A rental firm hires out small camera aircraft to film crews and flying schools. It needs a frame for a quadcopter with 5-inch propellers, flown by a pilot who sees through a camera in the nose. The frame comes with its flight electronics fitted; the firm adds motors, propellers, battery and action camera.

Hirers fly hard, hit walls and branches, and land on grass and gravel in dry weather. A damaged aircraft earns nothing, so a broken corner must be put right at the field, with cheap spares. Neither the pilot nor the film should have to look past propellers.

This is a middle-priced product. The maker is a small model-aircraft firm with printers, a laser cutter, a lathe, CNC mills and routers and a press. Toolmakers, moulders, foundries, sheet metal shops, platers and electronics dealers supply the rest.

| Need | Target or limit |
|---|---|
| Volume | 1,500 a year |
| Propellers | 130 mm diameter, clear of each other and the body |
| Motors | four M3 screws on a 16 mm circle; each lifts 16 N and twists 0.2 N m |
| Take-off mass | about 0.8 kg |
| Case space, without propellers | 270 x 270 x 70 mm |
| Mass, with electronics only | 320 g at most |
| Battery | 22.2 V, 250 g, XT60 plug; stays on at 500 m/s² sideways |
| Push on the plug | 40 N |
| Action camera | 160 g, standard two-finger foot, M5 |
| Nose camera | 20 mm wide; set by hand from 15 to 35° up; 135° of sideways view free of propellers |
| Boards | 30.5 mm pattern, up to 44 mm wide; video transmitter 25.5 mm pattern |
| Broken corner | changed in 15 minutes, hand tools, no soldering |

---

**What hard hire does to the frame**

Four motors at 16 N give 64 N on 0.8 kg, or 80 m/s². The battery then presses on its seat with 0.25 x 80 = 20 N, and the action camera pulls with 0.16 x 80 = 13 N. In a sideways crash the battery pulls with 0.25 x 500 = 125 N. Each arm carries 16 N at its end at full throttle. Crashes add loads I can't bound, so the parts that meet the ground or a wall must be cheap and quick to change.

**Propellers out of the picture**

Positions are from the middle of the frame: x sideways, y aft, z up from the ground.

A square X is the usual layout. Its blade tips must clear a body 43 mm wide, which puts the motors near 88 mm out and 88 mm forward. From a lens 112 mm forward, only about 119° of view stays free. I move the front motors back to (±95, −66.5) and put the rear ones at (±92, 66.5). The free view is then 154° at the steepest camera tilt, where it is narrowest.

Front and rear motors stand 133 mm apart, so 130 mm propellers pass with 3 mm between them. That gap decides how closely the arms must be held. The rear tips pass 27 mm from the centre line, more than 5 mm outside the body's upper sides.

**An arm that slides out**

A one-piece cross would need few joints, but one broken corner would mean stripping the aircraft. I use four separate arms between a 2 mm bottom plate and a 2 mm middle plate. Each root sits in a notch of a centre key with 0.05 mm play a side, and two M3 screws clamp it. The root is forked, so the screw that carries the boards can stay in place.

Notch and outer screw together allow about 0.1 mm over 16 mm, or 0.35°. If hole errors double that to 0.7° and both arms swing towards each other, the propellers still miss by more than 1 mm, as long as the arms don't flex.

Key and plates are routed from phenolic laminate. It is cheap, needs no mould and doesn't conduct, so a chafed motor lead can't short through it. The arms are routed from carbon-epoxy plate, with half its fibres along them. The rear arm is the longer one, with 92 mm from outer screw to motor. At that hole 10.4 x 5 mm remains: 16 x 92 / (10.4 x 5² / 6) = 34 MPa, less than a tenth of what carbon-epoxy bears in bending.

Stiffness decides the arms' material. In phenolic laminate, with 7 GPa, an 11 mm shank and 81 mm free length, the rear motor would rise about 3.5 mm at full thrust. It would also tilt by 1.5 x 3.5 / 81 = 0.065 rad, which leans a propeller 25 mm above the arm 1.6 mm inwards, and swung arms could then let the propellers touch. Carbon-epoxy at 55 GPa cuts the rise to about 0.5 mm and the lean to 0.2 mm.

The price is dearer spares, and arms that conduct. Shrink sleeves therefore belong in the box, but aren't in the parts list yet. The rental firm slips one over each motor's three leads before soldering them, and shrinks it on from the hood to the motor. It stays on the leads when an arm is changed.

**Holding the battery on top**

The boards, with their screws, reach z 41. The top plate's underside is at 46.5, which leaves room for leads and straps. The plate is 2.5 mm laminate, with two waists where 20 mm straps pass, and chamfered on both faces to spare them. With 125 N at mid-span, the front waist sees 2,080 N mm / 470 mm³ = 4.4 MPa.

Six aluminium standoffs and the nose cage carry the plate. If both straps pull 125 N at once, each middle standoff takes about 65 N. Treated as a plain cantilever, its threaded 5 mm neck sees 65 x 26.5 / 10.7 = 161 MPa, below the yield of 6061-T6.

**Two cameras in one nose**

The cage is two milled aluminium cheeks, 5 mm thick and 23 mm apart. Laminate cheeks would be lighter, but the plates screw into the cheeks' edges. An M3 thread leaves 1 mm of wall on each side there, and laminate would split. The cheeks reach 2 mm further forward than the lens does at any tilt, so a flat wall touches them before the lens.

The nose camera turns on shoulder screws through silicone inserts, squeezed from 3.6 to 3 mm. That friction is the brake. I estimate 0.15 N m, while a 9 g camera at full throttle needs about 0.01 N m. A screw head meets the cheek at 10° and at 40°.

The action camera's lugs could stand on the top plate, but would then reach about 67 mm. Hung between the cheeks on two hexagonal braces, they end at 61.7 mm. With its weight 25 mm above the bolt, the camera needs 13 x 25 = 0.32 N m. Two turns of the M5 bolt should give about 125 N. Four faces at 4 mm radius, with friction of 0.3, then hold 4 x 0.3 x 125 x 4 = 600 N mm, until the TPU creeps.

**Tail, skins and soft corners**

The battery socket sits in a TPU tail block, gripped on the rear standoffs 17 mm ahead of it. Its 2.4 mm walls carry the push on the plug. Above it, a TPU holder carries two antennas, and a pod behind catches the receiver.

Polycarbonate side panels, 1.2 mm thick, clip to the standoffs. They swell to 47 mm inside round the 44 mm speed controller, and hoods cover the motor leads. Seen from above, the hoods end outside the propellers' circles, the front ones by less than 1 mm.

TPU guards cover the arm tips and form landing skids. They keep the lowest screw heads 7 mm off flat ground. Gravel can stand higher, so landings on it are to be tested. A TPU bumper covers the nose of the bottom plate.

One aircraft has eight TPU pieces, or 12,000 a year. Printing them would tie up machines all year, so they are injection moulded, as are the panels. That asks for draft, cored thick sections and, on the action camera mount and the antenna holder, slides. The silicone inserts are compression moulded, and the battery pad is die-cut.

**Power and leads**

Two 12 AWG leads run from the socket over the transmitter to the speed controller. Full throttle takes about 120 A, above the socket's 60 A peak. The flight controller therefore allows it for 2 s and then falls back to 30 A. Such a burst heats the socket as much as 8 s at 60 A. It is still twice the rating, so the limiter must hold 60 A unless the socket's maker allows more. The camera's lead has slack for the tilt.

**Building and mending**

The key is dowelled between the plates, and the four board screws go in loosely. The arms slide in and are clamped. Then come standoffs, cage, nose camera, boards and tail, and after them the top plate, pad, panels and guards.

To change an arm, undo the four motor screws, pull off the guard, take out two arm screws, ease one board screw half a turn and slide the arm out. The motor stays on its leads.

**Check against the brief**

- Volume: processes suit 1,500 a year; tooling and piece price not costed, so cheap spares aren't shown; the carbon arms must be costed first.
- Propellers: clear of the body's upper sides by 27 - 22 = 5 mm, less 1 mm for a swung arm, and more than 10 mm above the hoods; clear of each other, to be tested. They are 3 mm apart as drawn. Both arms swung by 0.7° take up to 1.8 mm of that, and their flexing at full thrust another 0.2 mm, which leaves 3 - 1.8 - 0.2 = 1 mm. That 1 mm rests on guessed hole errors and leaves out any give at the arms' roots, so it is to be measured with the propellers still, the arms pushed together and each pulled up with 16 N.
- Motors: pattern met. The arm bears the thrust by calculation, with 34 MPa at its weakest section, and the twist adds 200 / (5 x 11² / 6) = 2 MPa; its clamped root is to be tested.
- Take-off mass: probably over. Frame, electronics, battery and action camera leave 100 to 130 g. Four 2207 motors with propellers weigh about 145 g, so the frame must lose up to 45 g, and more for straps and motor plugs, or the firm be asked whether 0.9 kg will do.
- Case space: met with battery and action camera off; 236 x 237 x 62 mm.
- Mass: to be tested. The budget is 192 g of frame and 66 g of electronics, 258 g in all; adding up the pieces comes nearer 290 g.
- Battery at 500 m/s²: plate and standoffs hold by calculation; screwed joints and strap grip to be tested. The parts list still lacks the straps.
- Plug push of 40 N: to be tested. I expect the tail walls to buckle near 100 N.
- Action camera: foot fits; clamp force, also after creep, to be tested. A picture free of propellers isn't shown: over the bolt, a lens has only 99° between them. If the firm's camera sees more, the mount must move forward.
- Nose camera: range met, 10 to 40°; free view met, 154°; grip to be tested.
- Boards: met; both patterns are drilled, and the 47 mm between the panels takes a 44 mm board.
- Broken corner: an arm or guard needs no soldering, and the 15 minutes are to be tested. Missed for a broken motor, whose leads are soldered to the speed controller. Each motor's three leads, and those of the spare motors, need plugs that bear its 120 / 4 = 30 A; room for them has to be worked out, and they add to a take-off mass that is probably over already. The model that follows doesn't have these plugs, and the frame can't be released without them.

Weak spots: the propellers have only about 1 mm between them at worst. The arms will break in a hard crash, so spares belong in the case. But they bear over three times what laminate arms would, so the laminate plates or the key may crack first, and changing those means stripping the aircraft. Which gives way first is to be tested; if not the arms, the laminate must be thicker. With the action camera fitted, the centre of mass lies about 12 mm forward and the front motors carry 59%. Full-throttle bursts overload the socket and rely on the current limiter being set.

design.py (build123d, millimetres) builds the pieces and their assembly, and ends with product, the parts list, where each made piece names the folder of its shop programs. Its other words: bodies: what moves as one, the first standing still; joins: how the copies of a body hold; joints: a tree, each at 0 in the pose drawn; holds_by: the pair that keeps a setting, or hand, or load; flexible: thin and springy; stops: copies that meet at the end of a range; cables: drawn only; order: each copy with the way it comes from, and how far; show: about six seconds of the product at work; comes_out: pulls right out; in_place: wound, tied or threaded where it sits; carries: the load of its use; yearly: how many are made in a year; spec: the ratings, loads, sizes and flows of such a product; tools: tool points with their payload. Part 1 of 2:

FILE: design.py
"""5-inch FPV drone frame, deadcat layout. The nose points to -y; +x is the aircraft's left."""

import functools
import math

from build123d import *


# ---- Layers, from the floor up
CARBON = "carbon fibre T700 in epoxy, 0/90 plies, 3K twill faces"  # the arms, cut along the fibres
LAMINATE = "phenolic laminate"  # the key and the plates
BOTTOM_T, MIDDLE_T, TOP_T = 2, 2, 2.5
ARM_T = 5
CARBON_CHAMFER = 0.4
ARM_Z = 13
CLEAR_HEIGHT = 26.5
BOTTOM_Z = ARM_Z - BOTTOM_T
MIDDLE_Z = ARM_Z + ARM_T
DECK_Z = MIDDLE_Z + MIDDLE_T
TOP_Z = DECK_Z + CLEAR_HEIGHT
ROOF_Z = TOP_Z + TOP_T
M2_HOLE, M25_HOLE, M3_HOLE, M5_HOLE = 2.2, 2.7, 3.2, 5.3
DRAFT = 1
SOFT_GRIP, LIGHT_GRIP = 0.3, 0.2  # how much a TPU piece is tight across what it grips


def paired(*places):
    """Each place and its mirror image across the centre plane."""
    return [(side * x, y) for x, y in places for side in (1, -1)]


def square(y, pitch):
    """A square hole pattern on the centre line."""
    return paired((pitch / 2, y - pitch / 2), (pitch / 2, y + pitch / 2))


# ---- Bays
STACK_Y = -23
STACK_PITCH, MINI_PITCH = 30.5, 20  # the two standard flight stack patterns, M3
VTX_Y = 39
VTX_PITCH = 25.5  # standard video transmitter pattern beside the 20 mm one, M2
STACK_SCREWS = square(STACK_Y, STACK_PITCH)
VTX_SCREWS = square(VTX_Y, VTX_PITCH)

# ---- Arms: each points from a stack screw to its motor
MOTORS = {"front": (95, -66.5), "rear": (92, 66.5)}  # 229.5 across the diagonal
ROOTS = {"front": STACK_SCREWS[0], "rear": STACK_SCREWS[2]}
ARM_LENGTH = {end: math.dist(ROOTS[end], MOTORS[end]) for end in MOTORS}
ARM_ANGLE = {end: math.degrees(math.atan2(y - ROOTS[end][1], x - ROOTS[end][0])) for end, (x, y) in MOTORS.items()}
ROOT_W, SHANK_W = 13.5, 11
ROOT_TAIL = 3.5  # how far the fork reaches past the stack screw
ROOT_CORNER = 1.5  # leads the root into the key's notch
ROOT_SCREWS, ROOT_HOLE = (7.2, 14.6), 3.1  # from the stack screw, in close holes
ROOT_RUN, SHANK_START = 20, 40
MOTOR_CIRCLE = 16  # the "16 x 16" face of a 2207 motor: four M3, opposite ones 16 apart
MOTOR_RELIEF = 7
PAD_NECK, PAD_TIP = -17, 24
PAD_SHOULDER, PAD_WAIST, PAD_HORN = (-9, 12), (-1, 10.4), (6.5, 12.4)
PAD_WINDOW = [(9.8, -5.4, 1.3), (19.4, 0, 1.3), (9.8, 5.4, 1.3)]
WINDOW_CHAMFER = 1  # takes the barb of the tip guard's peg
KEY_PLAY = 0.05
KEY_REACH, KEY_HORN, KEY_CORNER = 3.5, 3.5, 1.3  # how far a notch's horns pass the stack screw, their width, and its inside radius
KEY_WINDOW = [(6, STACK_Y - 19, 2), (6, STACK_Y - 7, 3), (14, STACK_Y - 5, 2), (14, STACK_Y + 5, 2), (6, STACK_Y + 7, 3), (4, STACK_Y + 15, 2)]
DOWEL_D, DOWEL_L, DOWEL_FIT = 2, 8, 0.05  # so much tight in the key and loose in both plates
DOWELS = paired((18.5, STACK_Y))


def on_arm(end, along, across=0):
    """A place on a left arm, measured from its stack screw."""
    angle = math.radians(ARM_ANGLE[end])
    x, y = ROOTS[end]
    return x + along * math.cos(angle) - across * math.sin(angle), y + along * math.sin(angle) + across * math.cos(angle)


ARM_SCREWS = paired(*(on_arm(end, along) for end in MOTORS for along in ROOT_SCREWS))
NUT_SEAT = 4.2  # hole for an M3 broaching nut
NUT_D, NUT_H, NUT_SHANK = 5.6, 1.5, 1.5
FLANGED_L = 10  # an arm screw ends 0.5 inside its nut, clear of the motor leads

# ---- Standoffs and cage braces
STANDOFF_D, STANDOFF_NECK = 5, 13  # the round top, which the panels clip on
STANDOFF_AF = 5.5  # the hexagon below it takes an M3 spanner
STANDOFF_THREAD, STANDOFF_DRILLED = 7.5, 11
FRONT_POST, MID_POST = (13.5, -54.5), (13.5, 12)
TAIL_POST = (12.2, 65)
LONG_STANDOFF = TOP_Z - ARM_Z
BRACE_AF, BRACE_THREAD, BRACE_DRILLED = 4, 6.2, 8.2  # hexagonal, so the action camera mount keeps them from turning
BRACE_Z = 41.5
BRACE_YS = (-94, -70.5)
END_CHAMFER = 0.3
TAP_DRILL = {2: 1.6, 3: 2.5}
DRILL_POINT = 118

# ---- Flight camera: the standard 20 mm size, M2 in its sides
CAMERA_W, CAMERA_H = 20, 19
CAMERA_PIVOT = (-100, 25.5)
CAMERA_TILT, TILT_LOW, TILT_HIGH = 15, 10, 40
CAMERA_FRONT, CAMERA_BACK = 4.5, 7.5
LENS_D, LENS_REACH = 18.4, 15.5
STOP_RADIUS, CAMERA_THREAD = 5.5, 3.5
SHOULDER_D, SHOULDER_L, SHOULDER_HEAD, SHOULDER_THREAD = 3, 3, 5, 3  # M2 shoulder screws, which seat on the camera


def stop_screw(tilt):
    """Where the camera's rear side screw stands at that tilt."""
    return CAMERA_PIVOT[0] + STOP_RADIUS * math.cos(math.radians(tilt)), CAMERA_PIVOT[1] - STOP_RADIUS * math.sin(math.radians(tilt))


# ---- Camera cage; outlines are (y, z, corner radius)
CAGE_HALF = 11.5
CHEEK_T = 5
CHEEK_X = CAGE_HALF + CHEEK_T / 2
CHEEK_BEVEL = 2.2
NOSE_Y = -114
CHEEK_BROW, CHEEK_KNEE, CHEEK_JAW = (-86.5, 48.2), (-111, 43.8), (-120.5, 20)
CHEEK_ROUND = 5
CHEEK_STEP_Y = -84.5
CHEEK_BACK = [(-81, ARM_Z, 0), (-75, 20, 3), (-75, 36, 3), (-67, 38.5, 2.5), (-67, 44, 2.5), (-74, TOP_Z, 0)]
# The head of the camera's rear screw swings between the window's sill and its finger.
SILL_Z, FINGER_Z = (round(stop_screw(tilt)[1] + way * SHOULDER_HEAD / 2, 2) for tilt, way in ((TILT_HIGH, -1), (TILT_LOW, 1)))
# The pivot screw's head floats between a pad on the sill and a pad under the window's bar, which take the load at either stop
PIVOT_FLOAT = 0.15
PIVOT_LOW, PIVOT_HIGH = (CAMERA_PIVOT[1] + way * (SHOULDER_HEAD / 2 + PIVOT_FLOAT) for way in (-1, 1))
BAR_LOW, BAR_HIGH = 31.2, 33.4
WINDOW_TOP = [(-97, 38.2, 2), (-108, 38.2, 2)]
SILL_FRONT, SILL_BACK = (-115.3, SILL_Z, 2), (-91.6, SILL_Z, 1.8)
SILL_PAD = [(-103.6, SILL_Z, 1.8), (-102.2, PIVOT_LOW, 0.8), (-98.7, PIVOT_LOW, 0.4), (-98.5, SILL_Z, 1.8)]
BAR_PAD = [(-96.2, FINGER_Z, 0.8), (-97.8, PIVOT_HIGH, 1.8), (-102.2, PIVOT_HIGH, 0.8), (-104.4, BAR_LOW, 1.8)]
LOWER_WINDOW = [(-110.7, BAR_LOW, 2), SILL_FRONT, *SILL_PAD, SILL_BACK, (SILL_BACK[0], FINGER_Z, 1.8), *BAR_PAD]
UPPER_WINDOW = [*WINDOW_TOP, (-109.9, BAR_HIGH, 1.8), (-92.6, BAR_HIGH, 1.8)]
INSERT_RIM = [*WINDOW_TOP, SILL_FRONT, SILL_BACK, (-91.5, 32, 3)]
BROW_WINDOW = [(-93.6, 37.6, 1.8), (-88, 31.6, 1.8), (-82.4, 33, 1.8), (-82.4, 43.6, 1.8)]
REAR_WINDOW = [(-89.4, SILL_Z, 1.8), (-80, SILL_Z, 1.8), (-80, 30.6, 1.8), (-89, 28.6, 1.8)]
CHEEK_FOOT_YS = (-107, -85)
CHEEK_TOP_Y = -79.5
CHEEK_THREAD, CHEEK_DRILLED = 7, 9
BRACE_SEAT_D, BRACE_SEAT_DEPTH = 4.2, 2.2
PANEL_SCREW = (-77.5, 24.5)

# ---- Camera inserts, drawn free: the shoulder screws squeeze their 3.6 mm to 3, and that friction holds the tilt with about 0.15 N m
INSERT_PLUG, INSERT_FLANGE, INSERT_LIP = 1.9, 1.7, 1
INSERT_GRIP = 0.2  # tight on each side in the window
INSERT_HOLE = SHOULDER_D + 0.1

# ---- Plates; half outlines are (x, y, corner radius), from nose to tail
ROOT_TABS = [(33.5, -48.4, 3), (33.5, -37, 3), (25, -29.5, 8), (25, -11.5, 8), (33.8, 5, 3)]
BOTTOM_HALF = CAGE_HALF + CHEEK_T
CENTRE_WINDOW = [(4, STACK_Y - 13, 2), (5, STACK_Y - 6, 3), (15, STACK_Y - 4, 2), (15, STACK_Y + 4, 2), (5, STACK_Y + 6, 3), (4, STACK_Y + 13, 2)]
BOTTOM_EDGE = [(BOTTOM_HALF + 1, NOSE_Y, 4), (BOTTOM_HALF + 1, -78, 10), (19, -62, 10), (23.5, -52, 8), *ROOT_TABS, (27, 12.5, 3), (13, 3, 4)]
BOTTOM_WINDOWS = [[(9, -92, 3), (9, -75, 3)], [(11, -71, 3), (10, -59, 3), (7, -46, 3)], CENTRE_WINDOW]
TAIL_END_Y = 70.5
TAIL_NOTCH = [(7.5, TAIL_END_Y, 3), (4, 66.5, 2)]
MIDDLE_EDGE = [(23.5, -51.2, 4), *ROOT_TABS, (33.2, 12.3, 2), (20, 19, 5), (16, 23, 4), (16, 50, 10), (17.5, 57, 10), (17.5, TAIL_END_Y, 4.5), *TAIL_NOTCH]
MIDDLE_WINDOWS = [[(7, -5, 2), (12, 6, 2)], [(4, 31, 3), (6, 50, 10), (7, 61, 2)]]
NOTCH_HALF, NOTCH_Y = 10.2, -61.8
# Two standard 20 x 1.5 battery straps pass inside the panels, one round each waist of the top plate; the pack balances between them.
STRAP_T, STRAP_YS = 1.5, (-17, 40)
WAIST_HALF, REAR_WAIST_HALF = 16.8, 15
TOP_EDGE = [(NOTCH_HALF, NOTCH_Y, 1.3), (NOTCH_HALF, CHEEK_STEP_Y + 0.6, 1.5), (17.3, CHEEK_STEP_Y + 0.6, 3), (18.2, -72, 10), (20.5, -60, 10), (20.5, -52, 8), (WAIST_HALF, -43, 8), (WAIST_HALF, -6, 8),
            (21, 5, 8), (21, 16, 8), (REAR_WAIST_HALF, 32, 8), (REAR_WAIST_HALF, 52, 8), (17.5, 59, 8), (17.5, TAIL_END_Y, 5), *TAIL_NOTCH]
TOP_WINDOW = [(4, -2, 2), (12, 4, 2), (7.5, 9, 3), (7.5, 15, 3), (12, 21, 2), (8, 24.5, 2)]
TOP_VENT = [(0, 56, 3), (-6.6, 51, 1.3), (-6.6, 44.5, 1.3), (0, 51.5, 2), (6.6, 44.5, 1.3), (6.6, 51, 1.3)]
COUNTERSINK_D = 6.72  # head of ISO 10642 M3

# ---- Battery pad
BATTERY_PAD_T = 1.5
BATTERY_PAD_EDGE = [(4, -52.5, 3), (8, -61, 3), (20, -61, 5), (20, -51, 6), (15.8, -43, 8), (15.8, -5, 8), (20, 6, 8), (20, 15, 8), (11.2, 44, 2.5), (6.2, 44, 2.5), (5, 26, 4)]
BATTERY_PAD_WINDOW = [(6.8, -48.5, 4), (6.8, -9, 4), (3, -4, 2)]
BATTERY_PAD_SLOT_Y, BATTERY_PAD_SLOT = 9, (11, 4.5)
FLUSH_SCREWS = paired(FRONT_POST, MID_POST)
BATTERY_PAD_HOLE = 6.9  # the countersunk screws come out through the pad

# ---- Side panels; outlines are (y, z, corner radius)
PANEL_WALL = 1.2
PANEL_APEX = (21.1, -20, 28)
PANEL_REACH, PANEL_TAPER = 100, 3.8  # the skin falls in by the taper at that reach fore and aft
PANEL_RISE, PANEL_CROWN = 24, 1.6  # and by the crown at that rise above and below its apex
PANEL_TOP = TOP_Z - 0.3
PANEL_BOW = [(-100.5, ARM_Z, 1), (-95, 27, 25), (-78, PANEL_TOP, 8)]
PANEL_STERN = [(66, PANEL_TOP, 0.6), (66, 43.5, 2), (62, 40.5, 4), (31.5, 33, 9), (28.5, DECK_Z, 1)]
SKIRT_Y = -52.5  # ahead of this the panel reaches down to the bottom plate
PANEL_EDGE = [*PANEL_BOW, *PANEL_STERN, (SKIRT_Y, DECK_Z, 0.6), (SKIRT_Y - 3, ARM_Z, 1)]
RELIEF_H = 0.5
BOW_RIM = [(-103, 11, 0), (-97, 28, 0), (-79, 48, 0), (-72, 48, 0), (-91.5, 26, 22), (-97.5, 11, 0)]
CREASE = [(2, 33.6, 0), (5, 33.6, 0), (28, 44.6, 0), (25, 44.6, 0)]
STERN_RIM = [(25, 18, 0), (28.5, 35.5, 11), (55, 42.4, 0), (63, 39, 0), (34, 18, 0)]
RIB_Y, RIB_PITCH, RIB_COUNT, RIB_W = -43, 3.4, 18, 1.5
RIB_LOW, RIB_HIGH, RIB_RISE = 34.6, 44.2, 0.48
GILLS = [[(-91.5, 17.5, 0.8), (-88.5, 17.5, 0.8), (-84, 27.5, 12), (-69, 33.8, 0.8), (-72, 35.8, 0.8), (-86, 29.5, 14)], [(-73, 25, 0.8), (-69.8, 25, 0.8), (-64, 31.5, 0.8), (-67.2, 31.5, 0.8)]]
HOOD_ROOT_X, HOOD_FLARE = 18.5, 4
# A wire hood over each arm root: (front y, rear y, top z, corner radius) at the wall and at its tip, and the tip's x
HOODS = [((-49, -28.5, 29.5, 9), (-48.2, -36.4, 26, 4), 32), ((-17.5, 15.5, 30, 8), (4.8, 11.7, 27.5, 2), 32.8)]
BLISTER_SPAN, BLISTER_X = (-40, 2), 24.7  # a blister joins the hoods, and leaves 47 mm for a 30.5 mm speed controller with its motor leads
BLISTER_Z, BLISTER_SLOPE, BLISTER_ROUND = 28.4, 28, 3.5  # its shoulder
WIRE_EXITS = [(-43.1, 7.2, 24.6), (13, 5.6, 25)]  # y, width and top of the motor leads' ways
EXIT_FLARE = [(26, DECK_Z - 1, 0), (28.6, 24.7, 2), (34, 24.8, 0), (34, DECK_Z - 1, 0)]  # (x, z): the front way opens round the hood's corner, ahead of the arm's nut
USB_WINDOW = (13.4, 7.4, 2.5)  # in the left panel, for the 12.35 x 6.5 body of a USB-C plug
CLIP_Z, CLIP_W, CLIP_H = 38, 7.3, 7
CLIP_BORE, CLIP_MOUTH, CLIP_REACH, CLIP_POST = 5.1, 4.1, 2.4, 1.6
CLIP_ROOT_X, CLIP_POCKET_X = 19.9, 18.1
LEDGE_SPAN, LEDGE_X, LEDGE_T = (16, TAIL_POST[1]), 13.5, 1.1  # stiffens the panel's tail and rests on the rear standoff
LEDGE_Z, LEDGE_PLAY = TOP_Z - STRAP_T - 0.7 - LEDGE_T / 2, 0.4  # the rear strap passes over it
PANEL_BOSS_D, PANEL_SEAT_D = 6.6, 4.4

# ---- Action camera mount: standard three-lug face, 3 mm middle lug, 3.2 mm gaps, 15 mm round ends, M5
MOUNT_HALF = 9.7
LUG_AXIS = (-70.5, 54.2)
LUG_R, LUG_T, LUG_GAP = 7.5, 3, 3.2
LUG_FLOOR = LUG_AXIS[1] - LUG_R - 0.3
MOUNT_NOSE_Y, MOUNT_BROW = -98, (-92, 47.3)
MOUNT_SLOT_Y = -88
SLEEVE_R = 3.8
BOSS_R = 6.1
COLLAR_R = 3.1  # the collars reach the cheeks
MOUNT_POCKET = (15.5, 15, 3.2)  # cored from below
LUGS_HALF = 1.5 * LUG_T + LUG_GAP
CLAMP_NUT_AF, CLAMP_NUT_H, CLAMP_BOLT_L = 8, 4.7, 20
HEAD_SEAT_D = 9.8

# ---- Chin bumper
BUMPER_FLOOR, BUMPER_SIDE, BUMPER_FRONT = 2.5, 1.3, 2.2
BUMPER_BACK_Y = -100.8
SPACER_D, SPACER_L = 5, 2  # the front cage screws clamp through these and squeeze the floor by a fifth
BUMPER_SCREWS = paired((CHEEK_X, CHEEK_FOOT_YS[0]))
CHIN_STEPS = [(1.9, 2.2), (1.4, 4.4)]  # depth and height of the steps between the cheeks

# ---- Tip guards
GUARD_WALL, GUARD_FLOOR, GUARD_BACK = 1.5, 2, 0
GUARD_WRAP = 4
SKID_ROOT = [(0.6, 8.6, 1), (7, 9.6, 1), (23.4, 0.8, 0.5)]
SKID_FOOT = [(3, 1.6, 0.8), (5.4, 1.8, 0.8), (7.4, 0.8, 0.5)]
SKID_WELL_D = 6  # right through, so all four M3 x 8 motor screws seat on the arm itself
SKID_CORE_U, SKID_CORE = 6, (6, 2, 8)
PEG_BARB, PEG_BARB_Z = 0.4, 4.3
PEG_CORE_U, PEG_CORE_D, PEG_CORE_DEPTH = 12.9, 3.6, 9.9

# ---- Tail
TAIL_WALL, TAIL_DECK, POD_RIB = 2.4, 2, 1.2  # the walls carry the push on the battery plug
TAIL_SLEEVE = 4.2
SLEEVE_GRIP = 0.1  # tight on the standoff
TAIL_FLUTE_Y = 69.6
TAIL_HALF, TAIL_FRONT_Y, POD_END_Y = TAIL_POST[0] + TAIL_SLEEVE, TAIL_POST[1] - TAIL_SLEEVE, 117.5
SLOPE_Y, POD_Y = 95.5, 104
POD_Z, POD_TOP = 26.5, 34.5
POD_SHOULDER = (POD_Y, TOP_Z - (POD_Y - SLOPE_Y))
TAIL_BELLY = [(80, DECK_Z), (95, POD_Z)]
RECEIVER_Y, RECEIVER_Z, RECEIVER = 110.6, POD_Z + 1, (18, 11, 5.5)  # the standard "nano" receiver
RECEIVER_LIP, POD_ROOM_HALF = 0.5, 14.3
SOCKET_Y = 82
SOCKET_PITCH, SOCKET_OPENING = 20.5, (16, 8.5)  # XT60 panel socket, M2.5
HOLDER_HALF, HOLDER_T, APRON = 14, 3, 5.5
PRONG_X, PRONG_SPLAY = 9.8, 12
PRONG_H, PRONG_ROOT_D, PRONG_TIP_D = 13, 6.6, 4.8
LEAD_SLOT = (7.5, 4)  # in the tail's slope, under each prong

# ---- Electronics in the bays, all
BOARD_T = 1.6
GROMMET_D, GROMMET_WAIST, GROMMET_H = 6, 4, 7.2  # 8 long when free; the lock nuts squeeze them by a tenth
ESC_Z = DECK_Z + NUT_H + (GROMMET_H - BOARD_T) / 2
FC_Z = ESC_Z + GROMMET_H
ESC_SIZE, FC_SIZE, VTX_SIZE = (44, 41), (37, 37), (31, 31, 13)
USB_SOCKET, USB_MOUTH = (7.4, 9, 3.2), (8.34, 2.56, 6.2)  # standard USB-C receptacle
CAPACITOR_D, CAPACITOR_L, CAPACITOR_Y = 10, 16, 3
TIE_W, TIE_T = 2.5, 1
TIE_HOLE = ((CAPACITOR_D + TIE_T) / 2, CAPACITOR_Y + CAPACITOR_L / 2)
BATTERY_TAB_X, BATTERY_TAB_Y = 5.8, -1.5
SOCKET_FLANGE, SOCKET_H, CUP_X, CUP_L = (27, 12, 3.5), 14, 3.6, 4
BATTERY_LEAD_D = 4.4  # 12 AWG in silicone
# Half-wave dipoles for 5.8 GHz, pushed home. For long range the same sleeves take the standard 3 mm stalk antennas, whose heads stand above the pack.
ANTENNA_D, ANTENNA_L = 3, 26
ANTENNA_FOOT = PRONG_H - ANTENNA_L  # along the prong from its root
PRONG_BORE, PRONG_BEAD = ANTENNA_D + 0.1, 3

ON_TOP = (Align.CENTER, Align.CENTER, Align.MIN)
BELOW = (Align.CENTER, Align.CENTER, Align.MAX)


# ---------------------------------------------------------------- Sketches

def rounded(corners, plane=Plane.XY, grow=0):
    """A closed outline through (x, y, corner radius)."""
    with BuildSketch() as sketch:
        Polygon(*[c[:2] for c in corners], align=None)
        for x, y, radius in corners:
            if radius:
                fillet(sketch.vertices().sort_by_distance((x, y, 0))[0], radius)
        if grow:
            offset(amount=grow)
    face = sketch.face()
    return plane * (face if face.normal_at().Z > 0 else -face)


def both_sides(half):
    """The corners of an outline that is symmetric about the y axis."""
    return [*half, *[(-x, y, r) for x, y, r in reversed(half)]]


def lengthwise(half):
    """The corners of an outline that is symmetric about the x axis; half runs toward +x."""
    return [*[(x, -y, r) for x, y, r in half if y], *reversed(half)]


def beyond(a, b, length):
    """The point that lies length past b on the line from a."""
    k = 1 + length / math.dist(a, b)
    return a[0] + (b[0] - a[0]) * k, a[1] + (b[1] - a[1]) * k


def motor_holes(x=0):
    return [(x + u * MOTOR_CIRCLE / 8 ** 0.5, v * MOTOR_CIRCLE / 8 ** 0.5) for u in (1, -1) for v in (1, -1)]


# ---------------------------------------------------------------- Carbon

def carbon_plate(edge, windows, holes, thickness, countersunk=(), window_chamfer=0, chamfer_below=False):
    with BuildPart() as plate:
        extrude(rounded(edge), amount=thickness)
        chamfer(plate.faces().sort_by(Axis.Z)[-1].edges(), CARBON_CHAMFER)
        if chamfer_below:
            chamfer(plate.faces().sort_by(Axis.Z)[0].edges(), CARBON_CHAMFER)
        for window in windows:
            extrude(rounded(window), amount=thickness, mode=Mode.SUBTRACT)
        if window_chamfer:
            chamfer(plate.faces().sort_by(Axis.Z)[-1].inner_wires().edges(), window_chamfer)
        for diameter, places in holes:
            with Locations(*places):
                Hole(diameter / 2)
        for x, y in countersunk:
            with Locations((x, y, thickness)):
                CounterSinkHole(M3_HOLE / 2, COUNTERSINK_D / 2, counter_sink_angle=90)
    return plate.part


def arm(end):
    """Along x from the stack screw, which passes through the open fork."""
    length = ARM_LENGTH[end]
    half = [(M3_HOLE / 2 + 0.1, M3_HOLE / 2 + 0.1, 1.3), (-ROOT_TAIL, M3_HOLE / 2 + 0.1, 0.8), (-ROOT_TAIL, ROOT_W / 2, ROOT_CORNER), (ROOT_RUN, ROOT_W / 2, 30), (SHANK_START, SHANK_W / 2, 30),
            (length + PAD_NECK, SHANK_W / 2, 8), *[(length + u, v, r) for (u, v), r in ((PAD_SHOULDER, 3), (PAD_WAIST, 8), (PAD_HORN, 3))], (length + PAD_TIP, 0, 2)]
    window = [(length + u, v, r) for u, v, r in PAD_WINDOW]
    holes = [(ROOT_HOLE, [(along, 0) for along in ROOT_SCREWS]), (M3_HOLE, motor_holes(length)), (MOTOR_RELIEF, [(length, 0)])]
    return carbon_plate(lengthwise(half), [window], holes, ARM_T, window_chamfer=WINDOW_CHAMFER)


def make_front_arm():
    return arm("front")


def make_rear_arm():
    return arm("rear")


def make_centre_key():
    """Dowelled to both plates; each arm's root slides into one of its notches"""
    floor, flank = -ROOT_TAIL - KEY_PLAY, ROOT_W / 2 + KEY_PLAY
    horn = [(KEY_REACH, flank + KEY_HORN, 1), (KEY_REACH, flank, 1), (floor, flank, KEY_CORNER)]
    notch = [*[(u, -v, r) for u, v, r in horn], *reversed(horn)]
    heel = lambda end, way: (*on_arm(end, floor - 2, way * (flank + KEY_HORN)), 2)
    half = [heel("front", -1), *[(*on_arm(end, u, v), r) for end in MOTORS for u, v, r in notch], heel("rear", 1)]
    holes = [(M3_HOLE, square(STACK_Y, MINI_PITCH)), (DOWEL_D - DOWEL_FIT, DOWELS)]
    return carbon_plate(both_sides(half), [both_sides(KEY_WINDOW)], holes, ARM_T)


def make_bottom_plate():
    screws = STACK_SCREWS + ARM_SCREWS + square(STACK_Y, MINI_PITCH) + paired(FRONT_POST, *[(CHEEK_X, y) for y in CHEEK_FOOT_YS])
    return carbon_plate(both_sides(BOTTOM_EDGE), map(both_sides, BOTTOM_WINDOWS), [(M3_HOLE, screws), (DOWEL_D + DOWEL_FIT, DOWELS)], BOTTOM_T)


def make_middle_plate():
    holes = [(NUT_SEAT, STACK_SCREWS + ARM_SCREWS), (M3_HOLE, square(STACK_Y, MINI_PITCH) + paired(MID_POST, TAIL_POST, TIE_HOLE)), (M2_HOLE, VTX_SCREWS + square(VTX_Y, MINI_PITCH)),
             (DOWEL_D + DOWEL_FIT, DOWELS)]
    return carbon_plate(both_sides(MIDDLE_EDGE), map(both_sides, [CENTRE_WINDOW, *MIDDLE_WINDOWS]), holes, MIDDLE_T)


def make_top_plate():
    """Solid where the straps pull, and chamfered on both faces to spare them; the screws under the battery are countersunk."""
    holes = [(M3_HOLE, paired((CHEEK_X, CHEEK_TOP_Y), TAIL_POST))]
    return carbon_plate(both_sides(TOP_EDGE), [both_sides(TOP_WINDOW), TOP_VENT], holes, TOP_T, FLUSH_SCREWS, chamfer_below=True)


def make_battery_pad():
    with BuildPart() as pad:
        with BuildSketch():
            add(rounded(both_sides(BATTERY_PAD_EDGE)))
            add(rounded(both_sides(BATTERY_PAD_WINDOW)), mode=Mode.SUBTRACT)
            with Locations((0, BATTERY_PAD_SLOT_Y)):
                RectangleRounded(*BATTERY_PAD_SLOT, 2, mode=Mode.SUBTRACT)
            with Locations(*FLUSH_SCREWS):
                Circle(BATTERY_PAD_HOLE / 2, mode=Mode.SUBTRACT)
        extrude(amount=BATTERY_PAD_T)
    return pad.part


# ---------------------------------------------------------------- Aluminium

def blind_thread(size, threaded, drilled):
    """A blind tapped hole that runs down from z = 0."""
    core = TAP_DRILL[size] / 2
    with BuildPart() as hole:
        with BuildSketch(Plane.XZ):
            Polygon((0, 0), (0, -drilled - core / math.tan(math.radians(DRILL_POINT / 2))), (core, -drilled), (core, -threaded), (size / 2, -threaded), (size / 2, 0), align=None)
        revolve(axis=Axis.Z)
    return hole.part


def spacer(across, length, *thread, neck=0):
    """Hexagon bar, chamfered and tapped at both ends; its top is turned round over the neck's length."""
    face, rim, shank = across / 2 - END_CHAMFER, across * 0.6, STANDOFF_D / 2
    top = [(rim, length - rim + face), (face, length)]
    if neck:
        top = [(rim, length - neck - rim + shank), (shank, length - neck), (shank, length - END_CHAMFER), (shank - END_CHAMFER, length)]
    with BuildPart() as rod:
        with BuildSketch():
            RegularPolygon(across / 2, 6, major_radius=False)
        extrude(amount=length)
        with BuildSketch(Plane.XZ):
            Polygon((0, 0), (face, 0), (rim, rim - face), *top, (0, length), align=None)
        revolve(axis=Axis.Z, mode=Mode.INTERSECT)
        with Locations(Location((0, 0, length)), Location((0, 0, 0), (180, 0, 0))):
            add(blind_thread(*thread), mode=Mode.SUBTRACT)
    return rod.part


def make_short_standoff():
    return spacer(STANDOFF_AF, CLEAR_HEIGHT, 3, STANDOFF_THREAD, STANDOFF_DRILLED, neck=STANDOFF_NECK)


def make_long_standoff():
    return spacer(STANDOFF_AF, LONG_STANDOFF, 3, STANDOFF_THREAD, STANDOFF_DRILLED, neck=STANDOFF_NECK)


def make_cage_brace():
    return spacer(BRACE_AF, 2 * CAGE_HALF, 2, BRACE_THREAD, BRACE_DRILLED)


# Cheeks, inserts and panels lie on their side: their x is the frame's y, their y its z, and their z points to its left.
CHEEK_EDGE = [(NOSE_Y, ARM_Z, 0), *CHEEK_BACK, (CHEEK_STEP_Y, TOP_Z, 1.8), (*CHEEK_BROW, 1.5), (*CHEEK_KNEE, CHEEK_ROUND), (*CHEEK_JAW, CHEEK_ROUND)]
BEVEL_LINE = [(*beyond(CHEEK_JAW, (NOSE_Y, ARM_Z), 8), 0), (*CHEEK_JAW, CHEEK_ROUND), (*CHEEK_KNEE, CHEEK_ROUND), (*beyond(CHEEK_KNEE, CHEEK_BROW, 25), 0)]


@functools.cache
def make_left_cheek():
    """The bevel runs round brow, nose and jaw, and fades out at both ends."""
    with BuildPart() as cheek:
        extrude(rounded([*BEVEL_LINE, (BEVEL_LINE[-1][0], BEVEL_LINE[0][1], 0)]), amount=CHEEK_T)
        rim = cheek.faces().sort_by(Axis.Z)[-1].edges()
        chamfer(rim - rim.filter_by(Axis.X) - rim.filter_by(Axis.Y), CHEEK_BEVEL)
        extrude(rounded(CHEEK_EDGE), amount=CHEEK_T, mode=Mode.INTERSECT)
        for window in (LOWER_WINDOW, UPPER_WINDOW, BROW_WINDOW, REAR_WINDOW):
            extrude(rounded(window), amount=CHEEK_T, mode=Mode.SUBTRACT)
        with Locations(*[(y, BRACE_Z, CHEEK_T) for y in BRACE_YS]):
            CounterBoreHole(M2_HOLE / 2, BRACE_SEAT_D / 2, BRACE_SEAT_DEPTH)
        with Locations(PANEL_SCREW):
            Hole(1)  # M2
        with Locations(*[Location((y, ARM_Z, CHEEK_T / 2), (-90, 0, 0)) for y in CHEEK_FOOT_YS]):
            Cylinder(1.5, SILL_Z - ARM_Z + 1, align=ON_TOP, mode=Mode.SUBTRACT)  # M3, through the sill
        with Locations(Location((CHEEK_TOP_Y, TOP_Z, CHEEK_T / 2), (-90, 0, 0))):
            add(blind_thread(3, CHEEK_THREAD, CHEEK_DRILLED), mode=Mode.SUBTRACT)
    return cheek.part


def other_hand(left):
    with BuildPart() as right:
        add(mirror(left, about=Plane.XY, mode=Mode.PRIVATE))
    return right.part


def make_right_cheek():
    return other_hand(make_left_cheek())


# ---------------------------------------------------------------- Mouldings

@functools.cache
def make_left_insert():
    """Two silicone plugs on one flange for the cheek's front windows; the camera's rear screw runs in the curved slot."""
    with BuildPart() as insert:
        extrude(rounded(INSERT_RIM, grow=INSERT_LIP), amount=-INSERT_FLANGE)
        for window in (LOWER_WINDOW, UPPER_WINDOW):
            extrude(rounded(window, grow=INSERT_GRIP), amount=INSERT_PLUG)
        with BuildSketch():
            with Locations(CAMERA_PIVOT):
                Circle(INSERT_HOLE / 2)
            SlotArc(Edge.make_three_point_arc(stop_screw(TILT_LOW), stop_screw((TILT_LOW + TILT_HIGH) / 2), stop_screw(TILT_HIGH)), INSERT_HOLE)
        extrude(amount=INSERT_PLUG, both=True, mode=Mode.SUBTRACT)
    return insert.part


def make_right_insert():
    return other_hand(make_left_insert())


@functools.cache
def panel_skin(rise):
    """All that lies inboard of the panel's crowned face, moved out by rise."""
    x, y, z = PANEL_APEX
    sections = []
    for along in (-PANEL_REACH, 0, PANEL_REACH):
        crest = x + rise - PANEL_TAPER * (along / PANEL_REACH) ** 2
        lower, upper = ((z + way * PANEL_RISE, crest - PANEL_CROWN) for way in (-1, 1))
        with BuildSketch(Plane.YZ.offset(y + along)) as section:
            with BuildLine():
                Polyline(upper, (upper[0], 0), (lower[0], 0), lower)
                Spline(lower, (z, crest), upper)
            make_face()
        sections.append(section.sketch)
    with BuildPart() as skin:
        loft(sections)
    return skin.part


def hood(root, tip, tip_x, wall=0):
    """A wire hood that flares into the panel, or with a wall the room inside it."""
    run, sections = tip_x - HOOD_ROOT_X, []
    for t in (0, 0.25, 0.5, 0.75, 1):
        t *= 1 - wall / run
        sizes = []
        for a, b, way in zip(root, tip, (-1, 1, 1)):
            slope = (way * (b - a) - 3 * HOOD_FLARE * (1 - t) ** 2) / run
            sizes.append(a + (b - a) * t + way * (HOOD_FLARE * (1 - t) ** 3 - wall * math.hypot(1, slope)))
        (front, rear, top), low, radius = sizes, MIDDLE_Z - wall + t, root[3] + (tip[3] - root[3]) * t - wall / 2
        sections.append(rounded([(front, low, 0), (rear, low, 0), (rear, top, radius), (front, top, radius)], Plane.XY.offset(HOOD_ROOT_X + run * t)))
    with BuildPart() as body:
        loft(sections)
    return body.part


def blister(wall=0):
    """The swelling between the hoods, or with a wall the room inside it."""
    slope, x, low = math.radians(BLISTER_SLOPE), BLISTER_X - wall, MIDDLE_Z - wall + 1.5
    shoulder = BLISTER_Z + wall * (math.tan(slope) - 1 / math.cos(slope))
    section = [(low, HOOD_ROOT_X, 0), (shoulder + (x - HOOD_ROOT_X) * math.tan(slope), HOOD_ROOT_X, 0), (shoulder, x, BLISTER_ROUND - wall), (low, x, 0)]
    with BuildPart() as body:
        extrude(rounded(section, Plane.YZ.offset(BLISTER_SPAN[0])), amount=BLISTER_SPAN[1] - BLISTER_SPAN[0])
    return body.part


@functools.cache
def panel_room():
    with BuildPart() as room:
        add(panel_skin(-PANEL_WALL))
        for sizes in HOODS:
            add(hood(*sizes, PANEL_WALL))
        add(blister(PANEL_WALL))
    return room.part


def clip_pocket(post, height):
    """The room between a clip's jaws: it holds the standoff against a stop post, from the clip's underside up."""
    x, y = post
    with BuildPart() as pocket:
        with BuildSketch(Plane.XZ.offset(-(CLIP_Z - CLIP_H / 2))):
            with Locations((y, x)):
                Circle(CLIP_BORE / 2)
                Rectangle(CLIP_BORE, CLIP_POCKET_X - x, align=(Align.CENTER, Align.MIN))
            with Locations((y, x + CLIP_BORE / 2)):
                Rectangle(CLIP_POST, CLIP_POCKET_X - x, align=(Align.CENTER, Align.MIN), mode=Mode.SUBTRACT)
        extrude(amount=-height)
    return pocket.part


@functools.cache
def side_panel():
    """What both panels share, as the left one lies."""
    with BuildPart() as relief:
        with BuildSketch():
            for outline in (BOW_RIM, CREASE, STERN_RIM):
                add(rounded(outline))
            for k in range(RIB_COUNT):
                y = RIB_Y + k * RIB_PITCH
                low = max(RIB_LOW, RIB_LOW + 0.8 + (y - CREASE[0][0]) * RIB_RISE)
                with Locations((y, (low + RIB_HIGH) / 2)):
                    Rectangle(RIB_W, RIB_HIGH - low)
        extrude(amount=30)
        add(panel_skin(RELIEF_H), mode=Mode.INTERSECT)
    with BuildPart() as fittings:
        for x, y in (FRONT_POST, MID_POST):
            with BuildSketch(Plane.XY.offset(CLIP_ROOT_X)):
                with Locations((y, CLIP_Z)):
                    Rectangle(CLIP_W, CLIP_H)
            extrude(amount=x - CLIP_REACH - CLIP_ROOT_X, taper=0.6)
            add(clip_pocket((x, y), CLIP_H), mode=Mode.SUBTRACT)
            mouth = [(CLIP_MOUTH / 2 + 0.8, x - CLIP_REACH - 0.1, 0), (CLIP_MOUTH / 2, x - CLIP_REACH + 0.9, 0), (CLIP_MOUTH / 2, x, 0)]
            extrude(rounded([(y + u, v, r) for u, v, r in both_sides(mouth)], Plane.XZ.offset(-CLIP_Z)), amount=CLIP_H, both=True, mode=Mode.SUBTRACT)
        with BuildSketch(Plane.XY.offset(LEDGE_X)):
            with Locations((sum(LEDGE_SPAN) / 2, LEDGE_Z)):
                Rectangle(LEDGE_SPAN[1] - LEDGE_SPAN[0], LEDGE_T)
        extrude(amount=6, taper=-DRAFT)
        with Locations(Location((TAIL_POST[1], LEDGE_Z, TAIL_POST[0]), (90, 0, 0))):
            Cylinder(STANDOFF_D / 2, 2 * LEDGE_T, mode=Mode.SUBTRACT)
        with Locations((*PANEL_SCREW, BOTTOM_HALF)):
            Cone(PANEL_BOSS_D / 2, PANEL_BOSS_D / 2 + 0.1, 5, align=ON_TOP)
        add(panel_skin(-PANEL_WALL / 2), mode=Mode.INTERSECT)
    with BuildPart() as panel:
        add(panel_skin(0))
        add(relief.part)
        for sizes in HOODS:
            add(hood(*sizes))
        add(blister())
        add(panel_room(), mode=Mode.SUBTRACT)
        extrude(rounded(PANEL_EDGE), amount=40, mode=Mode.INTERSECT)
        eaves = [(HOOD_ROOT_X, MIDDLE_Z, 0), (40, MIDDLE_Z, 0), (40, DECK_Z + 0.25, 0), (HOOD_ROOT_X, DECK_Z + 0.01, 0)]
        extrude(rounded([(z, x, r) for x, z, r in eaves], Plane.YZ.offset(SKIRT_Y + 0.6)), amount=75, mode=Mode.SUBTRACT)  # draft under the hoods
        add(fittings.part)
        for gill in GILLS:
            extrude(rounded(gill), amount=30, mode=Mode.SUBTRACT)
        for y, width, top in WIRE_EXITS:
            extrude(rounded([(y + u, v, r) for u, v, r in both_sides([(width / 2, MIDDLE_Z, 0), (width / 2, top, 2)])], Plane.XY.offset(23)), amount=12, taper=-0.6, mode=Mode.SUBTRACT)
        extrude(rounded([(z, x, r) for x, z, r in EXIT_FLARE], Plane.YZ.offset(WIRE_EXITS[0][0])), amount=-9, mode=Mode.SUBTRACT)
        with Locations((*PANEL_SCREW, BOTTOM_HALF + PANEL_WALL)):
            Cylinder(PANEL_SEAT_D / 2, 5, align=ON_TOP, mode=Mode.SUBTRACT)
            Cylinder(M2_HOLE / 2, 4, mode=Mode.SUBTRACT)
    return panel.part


def make_left_panel():
    with BuildPart() as panel:
        add(side_panel())
        with BuildSketch(Plane.XY.offset(FC_SIZE[0] / 2)):
            with Locations((STACK_Y, FC_Z + BOARD_T + USB_SOCKET[2] / 2)):
                RectangleRounded(*USB_WINDOW)
        extrude(amount=5, taper=-DRAFT, mode=Mode.SUBTRACT)
    return panel.part


def make_right_panel():
    return other_hand(side_panel())


def guard_seat(grow):
    """The arm's pointed tip, seen from above."""
    return rounded(lengthwise([(*PAD_SHOULDER, 0), (*PAD_WAIST, 8), (*PAD_HORN, 3), (PAD_TIP, 0, 2)]), grow=grow)


def make_tip_guard():
    """About the motor's axis, with the arm's underside at z = 0. Its barbed peg snaps into the arm's window."""
    with BuildPart() as guard:
        extrude(guard_seat(GUARD_WALL), amount=ARM_T, taper=DRAFT)
        extrude(guard_seat(0.1), amount=ARM_T, taper=-DRAFT, mode=Mode.SUBTRACT)
        extrude(rounded(lengthwise([(-20, 20, 0), (GUARD_WRAP, 20, 0)])), amount=ARM_T, taper=-DRAFT, mode=Mode.SUBTRACT)
        extrude(guard_seat(GUARD_WALL), amount=-GUARD_FLOOR, taper=5)
        heel = [(-20, 20, 0), (GUARD_WRAP, 20, 0), (GUARD_WRAP, PAD_WAIST[1] + 0.6, 0), (GUARD_BACK, SKID_ROOT[0][1] + 0.3, 0)]
        extrude(rounded(lengthwise(heel)), amount=-GUARD_FLOOR, taper=-DRAFT, mode=Mode.SUBTRACT)
        loft([rounded(lengthwise(SKID_ROOT), Plane.XY.offset(-GUARD_FLOOR)), rounded(lengthwise(SKID_FOOT), Plane.XY.offset(-ARM_Z))], ruled=True)
        peg = [(0, SOFT_GRIP / 2), (ARM_T - WINDOW_CHAMFER, SOFT_GRIP / 2), (PEG_BARB_Z, PEG_BARB), (ARM_T, -0.05)]
        loft([rounded(PAD_WINDOW, Plane.XY.offset(z), grow) for z, grow in peg], ruled=True)
        with Locations((PEG_CORE_U, 0, ARM_T)):
            Cone(PEG_CORE_D / 2 - 0.15, PEG_CORE_D / 2, PEG_CORE_DEPTH, align=BELOW, mode=Mode.SUBTRACT)
        with BuildSketch():
            with Locations((SKID_CORE_U, 0)):
                SlotOverall(*SKID_CORE[:2])
        extrude(amount=-SKID_CORE[2], taper=2, mode=Mode.SUBTRACT)
        with Locations(*motor_holes()[:2]):
            Cone(SKID_WELL_D / 2 + 0.15, SKID_WELL_D / 2, ARM_Z, align=BELOW, mode=Mode.SUBTRACT)
    return guard.part


def drafted_slab(half_width, y0, y1, z, height):
    """A block on the centre line that narrows away from z."""
    with BuildPart() as slab:
        extrude(rounded(both_sides([(half_width, y0, 0), (half_width, y1, 0)]), Plane.XY.offset(z)), amount=height, taper=0.6)
    return slab.part


def clamp_seat(side):
    """The floor of the round seat for the bolt's head on the left, or of the nut's pocket on the right."""
    with BuildSketch(Plane.YZ.offset(side * LUGS_HALF)) as seat:
        with Locations(LUG_AXIS):
            if side > 0:
                Circle(HEAD_SEAT_D / 2)
            else:
                RegularPolygon((CLAMP_NUT_AF - SOFT_GRIP) / 2, 6, major_radius=False)
    return seat.sketch


def mount_bores():
    """The sections of the braces' sockets and of the clamp bolt's hole."""
    with BuildSketch(Plane.YZ) as bores:
        with Locations(*[(y, BRACE_Z) for y in BRACE_YS]):
            RegularPolygon((BRACE_AF - LIGHT_GRIP) / 2, 6, major_radius=False, rotation=30)
        with Locations(LUG_AXIS):
            Circle(M5_HOLE / 2)
    return bores.sketch


def make_camera_mount():
    """Three ramped lugs on a sole that hangs on both cage braces."""
    y, z = LUG_AXIS
    ramp = math.atan2(z - MOUNT_BROW[1], y - MOUNT_BROW[0]) + math.asin(LUG_R / math.dist(LUG_AXIS, MOUNT_BROW))
    crest = (y - LUG_R * math.sin(ramp), z + LUG_R * math.cos(ramp))
    lean = math.radians(DRAFT)
    heel = (y + LUG_R * math.cos(lean), z + LUG_R * math.sin(lean))
    with BuildPart() as mount:
        with BuildSketch(Plane.YZ):
            with BuildLine():
                Polyline(heel, (heel[0] + (heel[1] - BRACE_Z) * math.tan(lean), BRACE_Z), (MOUNT_NOSE_Y, BRACE_Z), (MOUNT_NOSE_Y + 0.03, BRACE_Z + 1.5), (MOUNT_NOSE_Y + 3, MOUNT_BROW[1] - 1), MOUNT_BROW, crest)
                ThreePointArc(crest, (y, z + LUG_R), heel)
            make_face()
            for brace_y in BRACE_YS:
                with Locations((brace_y, BRACE_Z)):
                    Circle(SLEEVE_R)
        extrude(amount=MOUNT_HALF + 1, both=True)
        span = (MOUNT_NOSE_Y - 5, y + 20)
        add(drafted_slab(MOUNT_HALF, *span, BRACE_Z, 25) + drafted_slab(MOUNT_HALF, *span, BRACE_Z, -8), mode=Mode.INTERSECT)
        flank = [(MOUNT_SLOT_Y - 3, MOUNT_BROW[1] + 0.2, 0), (y - BOSS_R - 3, MOUNT_BROW[1] + 0.8, 2), (y - BOSS_R + 0.8, z + BOSS_R, 4.5), (y + BOSS_R - 0.3, z + BOSS_R, 4.5), (y + BOSS_R, LUG_FLOOR, 0),
                 (y + 12, LUG_FLOOR, 0), (y + 12, z + 12, 0), (MOUNT_SLOT_Y - 3.4, z + 12, 0)]
        for side in (1, -1):
            face = Plane((side * LUGS_HALF, 0, z), x_dir=(0, 1, 0), z_dir=(1, 0, side * math.tan(lean) / 1.7))
            extrude(rounded([(u, v - z, r) for u, v, r in flank], face), amount=4 * side, mode=Mode.SUBTRACT)
        with BuildSketch(Plane.XY.offset(BRACE_Z)):
            with Locations((0, sum(BRACE_YS) / 2)):
                RectangleRounded(*MOUNT_POCKET[:2], 1.5)
        extrude(amount=MOUNT_POCKET[2], taper=3, mode=Mode.SUBTRACT)
        with BuildSketch(Plane.XY.offset(LUG_FLOOR)):
            with Locations(*paired(((LUG_T + LUG_GAP) / 2, MOUNT_SLOT_Y))):
                Rectangle(LUG_GAP - 0.15, 30, align=(Align.CENTER, Align.MIN))
        extrude(amount=2 * LUG_R + 1, taper=-0.55, mode=Mode.SUBTRACT)
        with Locations(*[Location((side * (MOUNT_HALF - 0.5), brace_y, BRACE_Z), (0, 90 * side, 0)) for side in (1, -1) for brace_y in BRACE_YS]):
            Cylinder(COLLAR_R, CAGE_HALF - MOUNT_HALF + 0.5, align=ON_TOP)
        extrude(mount_bores(), amount=CAGE_HALF, both=True, mode=Mode.SUBTRACT)
        for side in (1, -1):
            extrude(clamp_seat(side), amount=3 * side, mode=Mode.SUBTRACT)
    return mount.part


def make_chin_bumper():
    """A shoe under the nose of the bottom plate, with a stepped chin between the cheeks."""
    half, front = BOTTOM_EDGE[0][0] + BUMPER_SIDE, NOSE_Y - BUMPER_FRONT
    plan = rounded(both_sides([(half, front, 6.5), (half, BUMPER_BACK_Y + 3, 1.6)]), Plane.XY.offset(BOTTOM_Z))
    with BuildPart() as bumper:
        extrude(plan, amount=-BUMPER_FLOOR, taper=14)
        fillet(bumper.faces().sort_by(Axis.Z)[0].edges(), 0.8)
        extrude(plan, amount=BOTTOM_T, taper=3)
        seat = both_sides([BOTTOM_EDGE[0], (BOTTOM_EDGE[0][0], BUMPER_BACK_Y + 5, 0)])
        extrude(rounded(seat, Plane.XY.offset(BOTTOM_Z), grow=0.1), amount=BOTTOM_T, mode=Mode.SUBTRACT)
        heel = [(BUMPER_BACK_Y, BOTTOM_Z, 0), (BUMPER_BACK_Y - 0.1, BOTTOM_Z - 4, 0), (BUMPER_BACK_Y + 6, BOTTOM_Z - 4, 0), (BUMPER_BACK_Y + 6, BOTTOM_Z + 4, 0), (BUMPER_BACK_Y - 0.1, BOTTOM_Z + 4, 0)]
        extrude(rounded(heel, Plane.YZ), amount=half + 1, both=True, mode=Mode.SUBTRACT)
        for k, (depth, height) in enumerate(CHIN_STEPS):
            back, side = NOSE_Y - 0.12 - k * 0.1, CAGE_HALF - 0.4 - k * 0.5
            extrude(rounded(both_sides([(side, back - depth, 0.5), (side, back, 0.5)]), Plane.XY.offset(ARM_Z)), amount=height, taper=DRAFT)
        with Locations(*BUMPER_SCREWS):
            Hole((SPACER_D - LIGHT_GRIP) / 2)
    return bumper.part


def under_tail():
    """All that lies below the tail block's rim."""
    with BuildPart() as space:
        extrude(rounded([(30, 0, 0), (150, 0, 0), (150, POD_Z, 0), (*TAIL_BELLY[1], 6), (*TAIL_BELLY[0], 6), (30, DECK_Z, 0)], Plane.YZ), amount=50, both=True)
    return space.part


def tail_room():
    """The hollow of the tail block, open below and toward the rear bay."""
    throat, inner = TAIL_POST[0] - TAIL_SLEEVE, TAIL_HALF - TAIL_WALL
    plan = [(throat, TAIL_FRONT_Y - 5, 0), (throat + 0.8, TAIL_POST[1] + TAIL_SLEEVE, 2.4), (inner - 1.8, TAIL_POST[1] + TAIL_SLEEVE + 0.4, 1), (inner, TAIL_FLUTE_Y + 5, 3), (inner, POD_Y, 1.5)]
    roof, shift = TOP_Z - TAIL_DECK, TAIL_WALL * 2 ** 0.5 - TAIL_DECK
    with BuildPart() as room:
        extrude(rounded(both_sides(plan), Plane.XY.offset(DECK_Z - 1)), amount=CLEAR_HEIGHT + 1, taper=0.6)
        extrude(rounded([(50, 10, 0), (SLOPE_Y - shift + roof - 10, 10, 0), (SLOPE_Y - shift, roof, 0), (50, roof, 0)], Plane.YZ), amount=20, both=True, mode=Mode.INTERSECT)
    return room.part


def sleeve_sockets():
    with BuildSketch(Plane.XY.offset(DECK_Z)) as sockets:
        with Locations(*paired(TAIL_POST)):
            RegularPolygon((STANDOFF_AF - SLEEVE_GRIP) / 2, 6, major_radius=False)
    return sockets.sketch

def make_tail_block():
    """Sleeves that grip the rear standoffs by their hexagons, a deck for the battery socket and a pod in which two lips catch the receiver."""
    plan = both_sides([(TAIL_HALF, TAIL_FRONT_Y, 4), (TAIL_HALF, POD_Y, 20), (TAIL_HALF - 0.6, POD_END_Y, 2.5)])
    side = [(50, 10, 0), (POD_END_Y + 2, 10, 0), (POD_END_Y + 2, POD_TOP, 0), (*POD_SHOULDER, 0), (SLOPE_Y, TOP_Z, 0), (50, TOP_Z, 0)]
    with BuildPart() as block:
        extrude(rounded(plan, Plane.XY.offset(DECK_Z)), amount=CLEAR_HEIGHT + 1, taper=0.6)
        with Locations(*[(x, y, DECK_Z) for x, y in paired((TAIL_HALF + 0.9, TAIL_FLUTE_Y))]):
            Cone(2, 2.3, CLEAR_HEIGHT + 1, align=ON_TOP, mode=Mode.SUBTRACT)
        extrude(rounded(side, Plane.YZ), amount=20, both=True, mode=Mode.INTERSECT)
        add(under_tail(), mode=Mode.SUBTRACT)
        add(tail_room(), mode=Mode.SUBTRACT)
        near, far = (RECEIVER_Y + way * (RECEIVER[1] - SOFT_GRIP) / 2 for way in (-1, 1))
        roof = [(far, RECEIVER_Z + RECEIVER[2], 0), (near, POD_SHOULDER[1] - 2, 0)]
        lip = lambda y, way: [(y, POD_Z, 0), (y + way * RECEIVER_LIP, RECEIVER_Z - 0.2, 0), (y + way * RECEIVER_LIP, RECEIVER_Z, 0), (y, RECEIVER_Z, 0)]
        extrude(rounded([*reversed(lip(near, 1)), *lip(far, -1), *roof], Plane.YZ), amount=RECEIVER[0] / 2, both=True, mode=Mode.SUBTRACT)
        rib_x = RECEIVER[0] / 2 + POD_RIB
        for x in (rib_x, -POD_ROOM_HALF):
            extrude(rounded([(near, POD_Z, 0), (far, POD_Z, 0), *roof], Plane.YZ.offset(x)), amount=POD_ROOM_HALF - rib_x, mode=Mode.SUBTRACT)
        with Locations((0, POD_Y, POD_Z)):
            Box(4, 6, 4, align=ON_TOP, mode=Mode.SUBTRACT)  # way for the receiver's lead
        with BuildSketch(Plane.XY.offset(TOP_Z)):
            with Locations(*paired(TAIL_POST)):
                Circle((STANDOFF_D - SLEEVE_GRIP) / 2)
        extrude(amount=-CLEAR_HEIGHT, mode=Mode.SUBTRACT)
        extrude(sleeve_sockets(), amount=CLEAR_HEIGHT - STANDOFF_NECK, mode=Mode.SUBTRACT)
        with Locations(*[(x, y, LEDGE_Z - LEDGE_T / 2 - LEDGE_PLAY) for x, y in paired((LEDGE_X - LEDGE_PLAY + 3, LEDGE_SPAN[1] + LEDGE_PLAY - 3))]):
            Box(6, 6, 6, align=ON_TOP, mode=Mode.SUBTRACT)  # ways for the panels' ledges
        with BuildSketch(Plane.XY.offset(TOP_Z)):
            add(socket_face())
            with Locations(*paired((PRONG_X - 0.3, on_apron(APRON, -TAIL_WALL / 2)[0]))):
                SlotOverall(*LEAD_SLOT, rotation=90)
        extrude(amount=-12, mode=Mode.SUBTRACT)
    return block.part


def socket_face():
    """The opening and screw holes of an XT60 panel socket."""
    with BuildSketch() as face:
        with Locations((0, SOCKET_Y)):
            RectangleRounded(*SOCKET_OPENING, 1.5)
        with Locations(*paired((SOCKET_PITCH / 2, SOCKET_Y))):
            Circle(M25_HOLE / 2)
    return face.sketch


def on_apron(down, out):
    """(y, z) of a place down the tail's 45 degree slope and out from it."""
    return SLOPE_Y + (down + out) * 0.5 ** 0.5, TOP_Z + (out - down) * 0.5 ** 0.5


def prong_plane(side):
    """Where a prong stands on the tail's slope; z runs along it."""
    splay = math.radians(PRONG_SPLAY)
    return Plane((side * PRONG_X, *on_apron(APRON, 0)), z_dir=(side * math.sin(splay), math.cos(splay) * 0.5 ** 0.5, math.cos(splay) * 0.5 ** 0.5))


def prong_bore():
    """Along z from the prong's root: a short bead that grips, a free bore, and a flared mouth."""
    bead, free = (ANTENNA_D - LIGHT_GRIP) / 2, PRONG_BORE / 2
    with BuildPart() as bore:
        with BuildSketch(Plane.XZ):
            Polygon((0, -1), (bead, -1), (bead, PRONG_BEAD), (free, PRONG_BEAD + 0.5), (free, PRONG_H - 1), (free + 0.4, PRONG_H + 1.5), (0, PRONG_H + 1.5), align=None)
        revolve(axis=Axis.Z)
    return bore.part


def make_antenna_holder():
    """A lid round the battery socket, with two splayed sleeves, open from end to end, for the video antennas."""
    front, knee = TAIL_END_Y + 0.3, SLOPE_Y + HOLDER_T * math.tan(math.radians(22.5))
    side = [(front, TOP_Z, 0), (SLOPE_Y, TOP_Z, 0), (*on_apron(APRON, 0), 0), (*on_apron(APRON, HOLDER_T), 0), (knee, TOP_Z + HOLDER_T, 2), (front, TOP_Z + HOLDER_T, 0)]
    with BuildPart() as prongs:
        with Locations(*[prong_plane(hand).offset(-1) for hand in (1, -1)]):
            Cone(PRONG_ROOT_D / 2, PRONG_TIP_D / 2, PRONG_H + 2, align=ON_TOP)
        extrude(rounded([(*on_apron(down, out), 0) for down, out in ((-5, 0), (15, 0), (15, PRONG_H), (-5, PRONG_H))], Plane.YZ), amount=30, both=True, mode=Mode.INTERSECT)
    with BuildPart() as holder:
        extrude(rounded(side, Plane.YZ), amount=HOLDER_HALF + 1, both=True)
        extrude(rounded(both_sides([(HOLDER_HALF, front + 0.1, 4), (HOLDER_HALF, POD_Y + 4, 0)]), Plane.XY.offset(POD_SHOULDER[1])), amount=13, taper=0.6, mode=Mode.INTERSECT)
        with BuildSketch(Plane.XY.offset(TOP_Z)):
            add(socket_face())
        extrude(amount=HOLDER_T, mode=Mode.SUBTRACT)
        add(prongs.part)
        with Locations(prong_plane(1), prong_plane(-1)):
            add(prong_bore(), mode=Mode.SUBTRACT)
    return holder.part


# ---------------------------------------------------------------- Standard parts

def screw(size, length, head, socket, depth):
    """Shank toward -z; head is the (radius, z) outline from the shank out and up."""
    tip = size * 0.12
    with BuildPart() as part:
        with BuildSketch(Plane.XZ):
            with BuildLine():
                Polyline((0, head[-1][1]), (0, -length), (size / 2 - tip, -length), (size / 2, tip - length), *head[:-2])
                if head[-2]:
                    ThreePointArc(*head[-3:])
                else:
                    Line(head[-3], head[-1])
                Line(head[-1], (0, head[-1][1]))
            make_face()
        revolve(axis=Axis.Z)
        with BuildSketch(Plane.XY.offset(head[-1][1])):
            RegularPolygon(socket / 2, 6, major_radius=False)
        extrude(amount=-depth, mode=Mode.SUBTRACT)
    return part.part


def button_screw(size, length):
    """ISO 7380."""
    across, high, socket = {2.5: (4.7, 1.4, 1.5), 3: (5.7, 1.65, 2), 5: (9.5, 2.75, 3)}[size]
    return screw(size, length, [(size / 2, 0), (across / 2, 0), (across / 2, 0.15 * high), (0.37 * across, 0.7 * high), (0.22 * across, high)], socket, 0.62 * high)


def flanged_screw(length):
    """ISO 7380-2 M3."""
    return screw(3, length, [(1.5, 0), (3.45, 0), (3.45, 0.6), (2.6, 0.7), (1.95, 1.3), (1.25, 1.65)], 2, 1)


def cap_screw(length):
    """ISO 4762 M2."""
    return screw(2, length, [(1, 0), (1.9, 0), (1.9, 1.8), None, (1.75, 2)], 1.5, 1.1)


def countersunk_screw(length):
    """ISO 10642 M3."""
    return screw(3, length, [(1.5, 1.5 - COUNTERSINK_D / 2), None, (COUNTERSINK_D / 2, 0)], 2, 1.2)


def hex_nut(size, across, high):
    with BuildPart() as nut:
        with BuildSketch():
            RegularPolygon(across / 2, 6, major_radius=False)
            Circle(size / 2, mode=Mode.SUBTRACT)
        extrude(amount=high)
        with BuildSketch(Plane.XZ):
            Polygon((0, 0), (across / 2, 0), (across * 0.6, across / 12), (across * 0.6, high - across / 12), (across / 2, high), (0, high), align=None)
        revolve(axis=Axis.Z, mode=Mode.INTERSECT)
    return nut.part


def lock_nut(size, across, hexagon, high):
    """ISO 10511."""
    with BuildPart() as nut:
        add(hex_nut(size, across, hexagon))
        with Locations((0, 0, hexagon)):
            Cone(0.47 * across, 0.4 * across, high - hexagon, align=ON_TOP)
        Hole(size / 2)
    return nut.part


def shoulder_screw():
    """M2; z = 0 is under its head."""
    rim, neck = SHOULDER_HEAD / 2, SHOULDER_D / 2
    return screw(2, SHOULDER_L + SHOULDER_THREAD, [(1, -SHOULDER_L), (neck, -SHOULDER_L), (neck, 0), (rim, 0), (rim, 1.8), None, (rim - 0.2, 2)], 2, 1.2)


def make_press_nut():
    """Its shank's knurl, 4.7 over the teeth, broaches into the laminate; the shank is drawn plain"""
    with BuildPart() as nut:
        Cylinder(NUT_D / 2, NUT_H, align=ON_TOP)
        chamfer(nut.edges().sort_by(Axis.Z)[-1], END_CHAMFER)
        Cylinder(NUT_SEAT / 2 + 0.02, NUT_SHANK, align=BELOW)
        Hole(1.5)
    return nut.part


def make_bumper_spacer():
    with BuildPart() as ring:
        Cylinder(SPACER_D / 2, SPACER_L, align=ON_TOP)
        Hole(M3_HOLE / 2)
    return ring.part
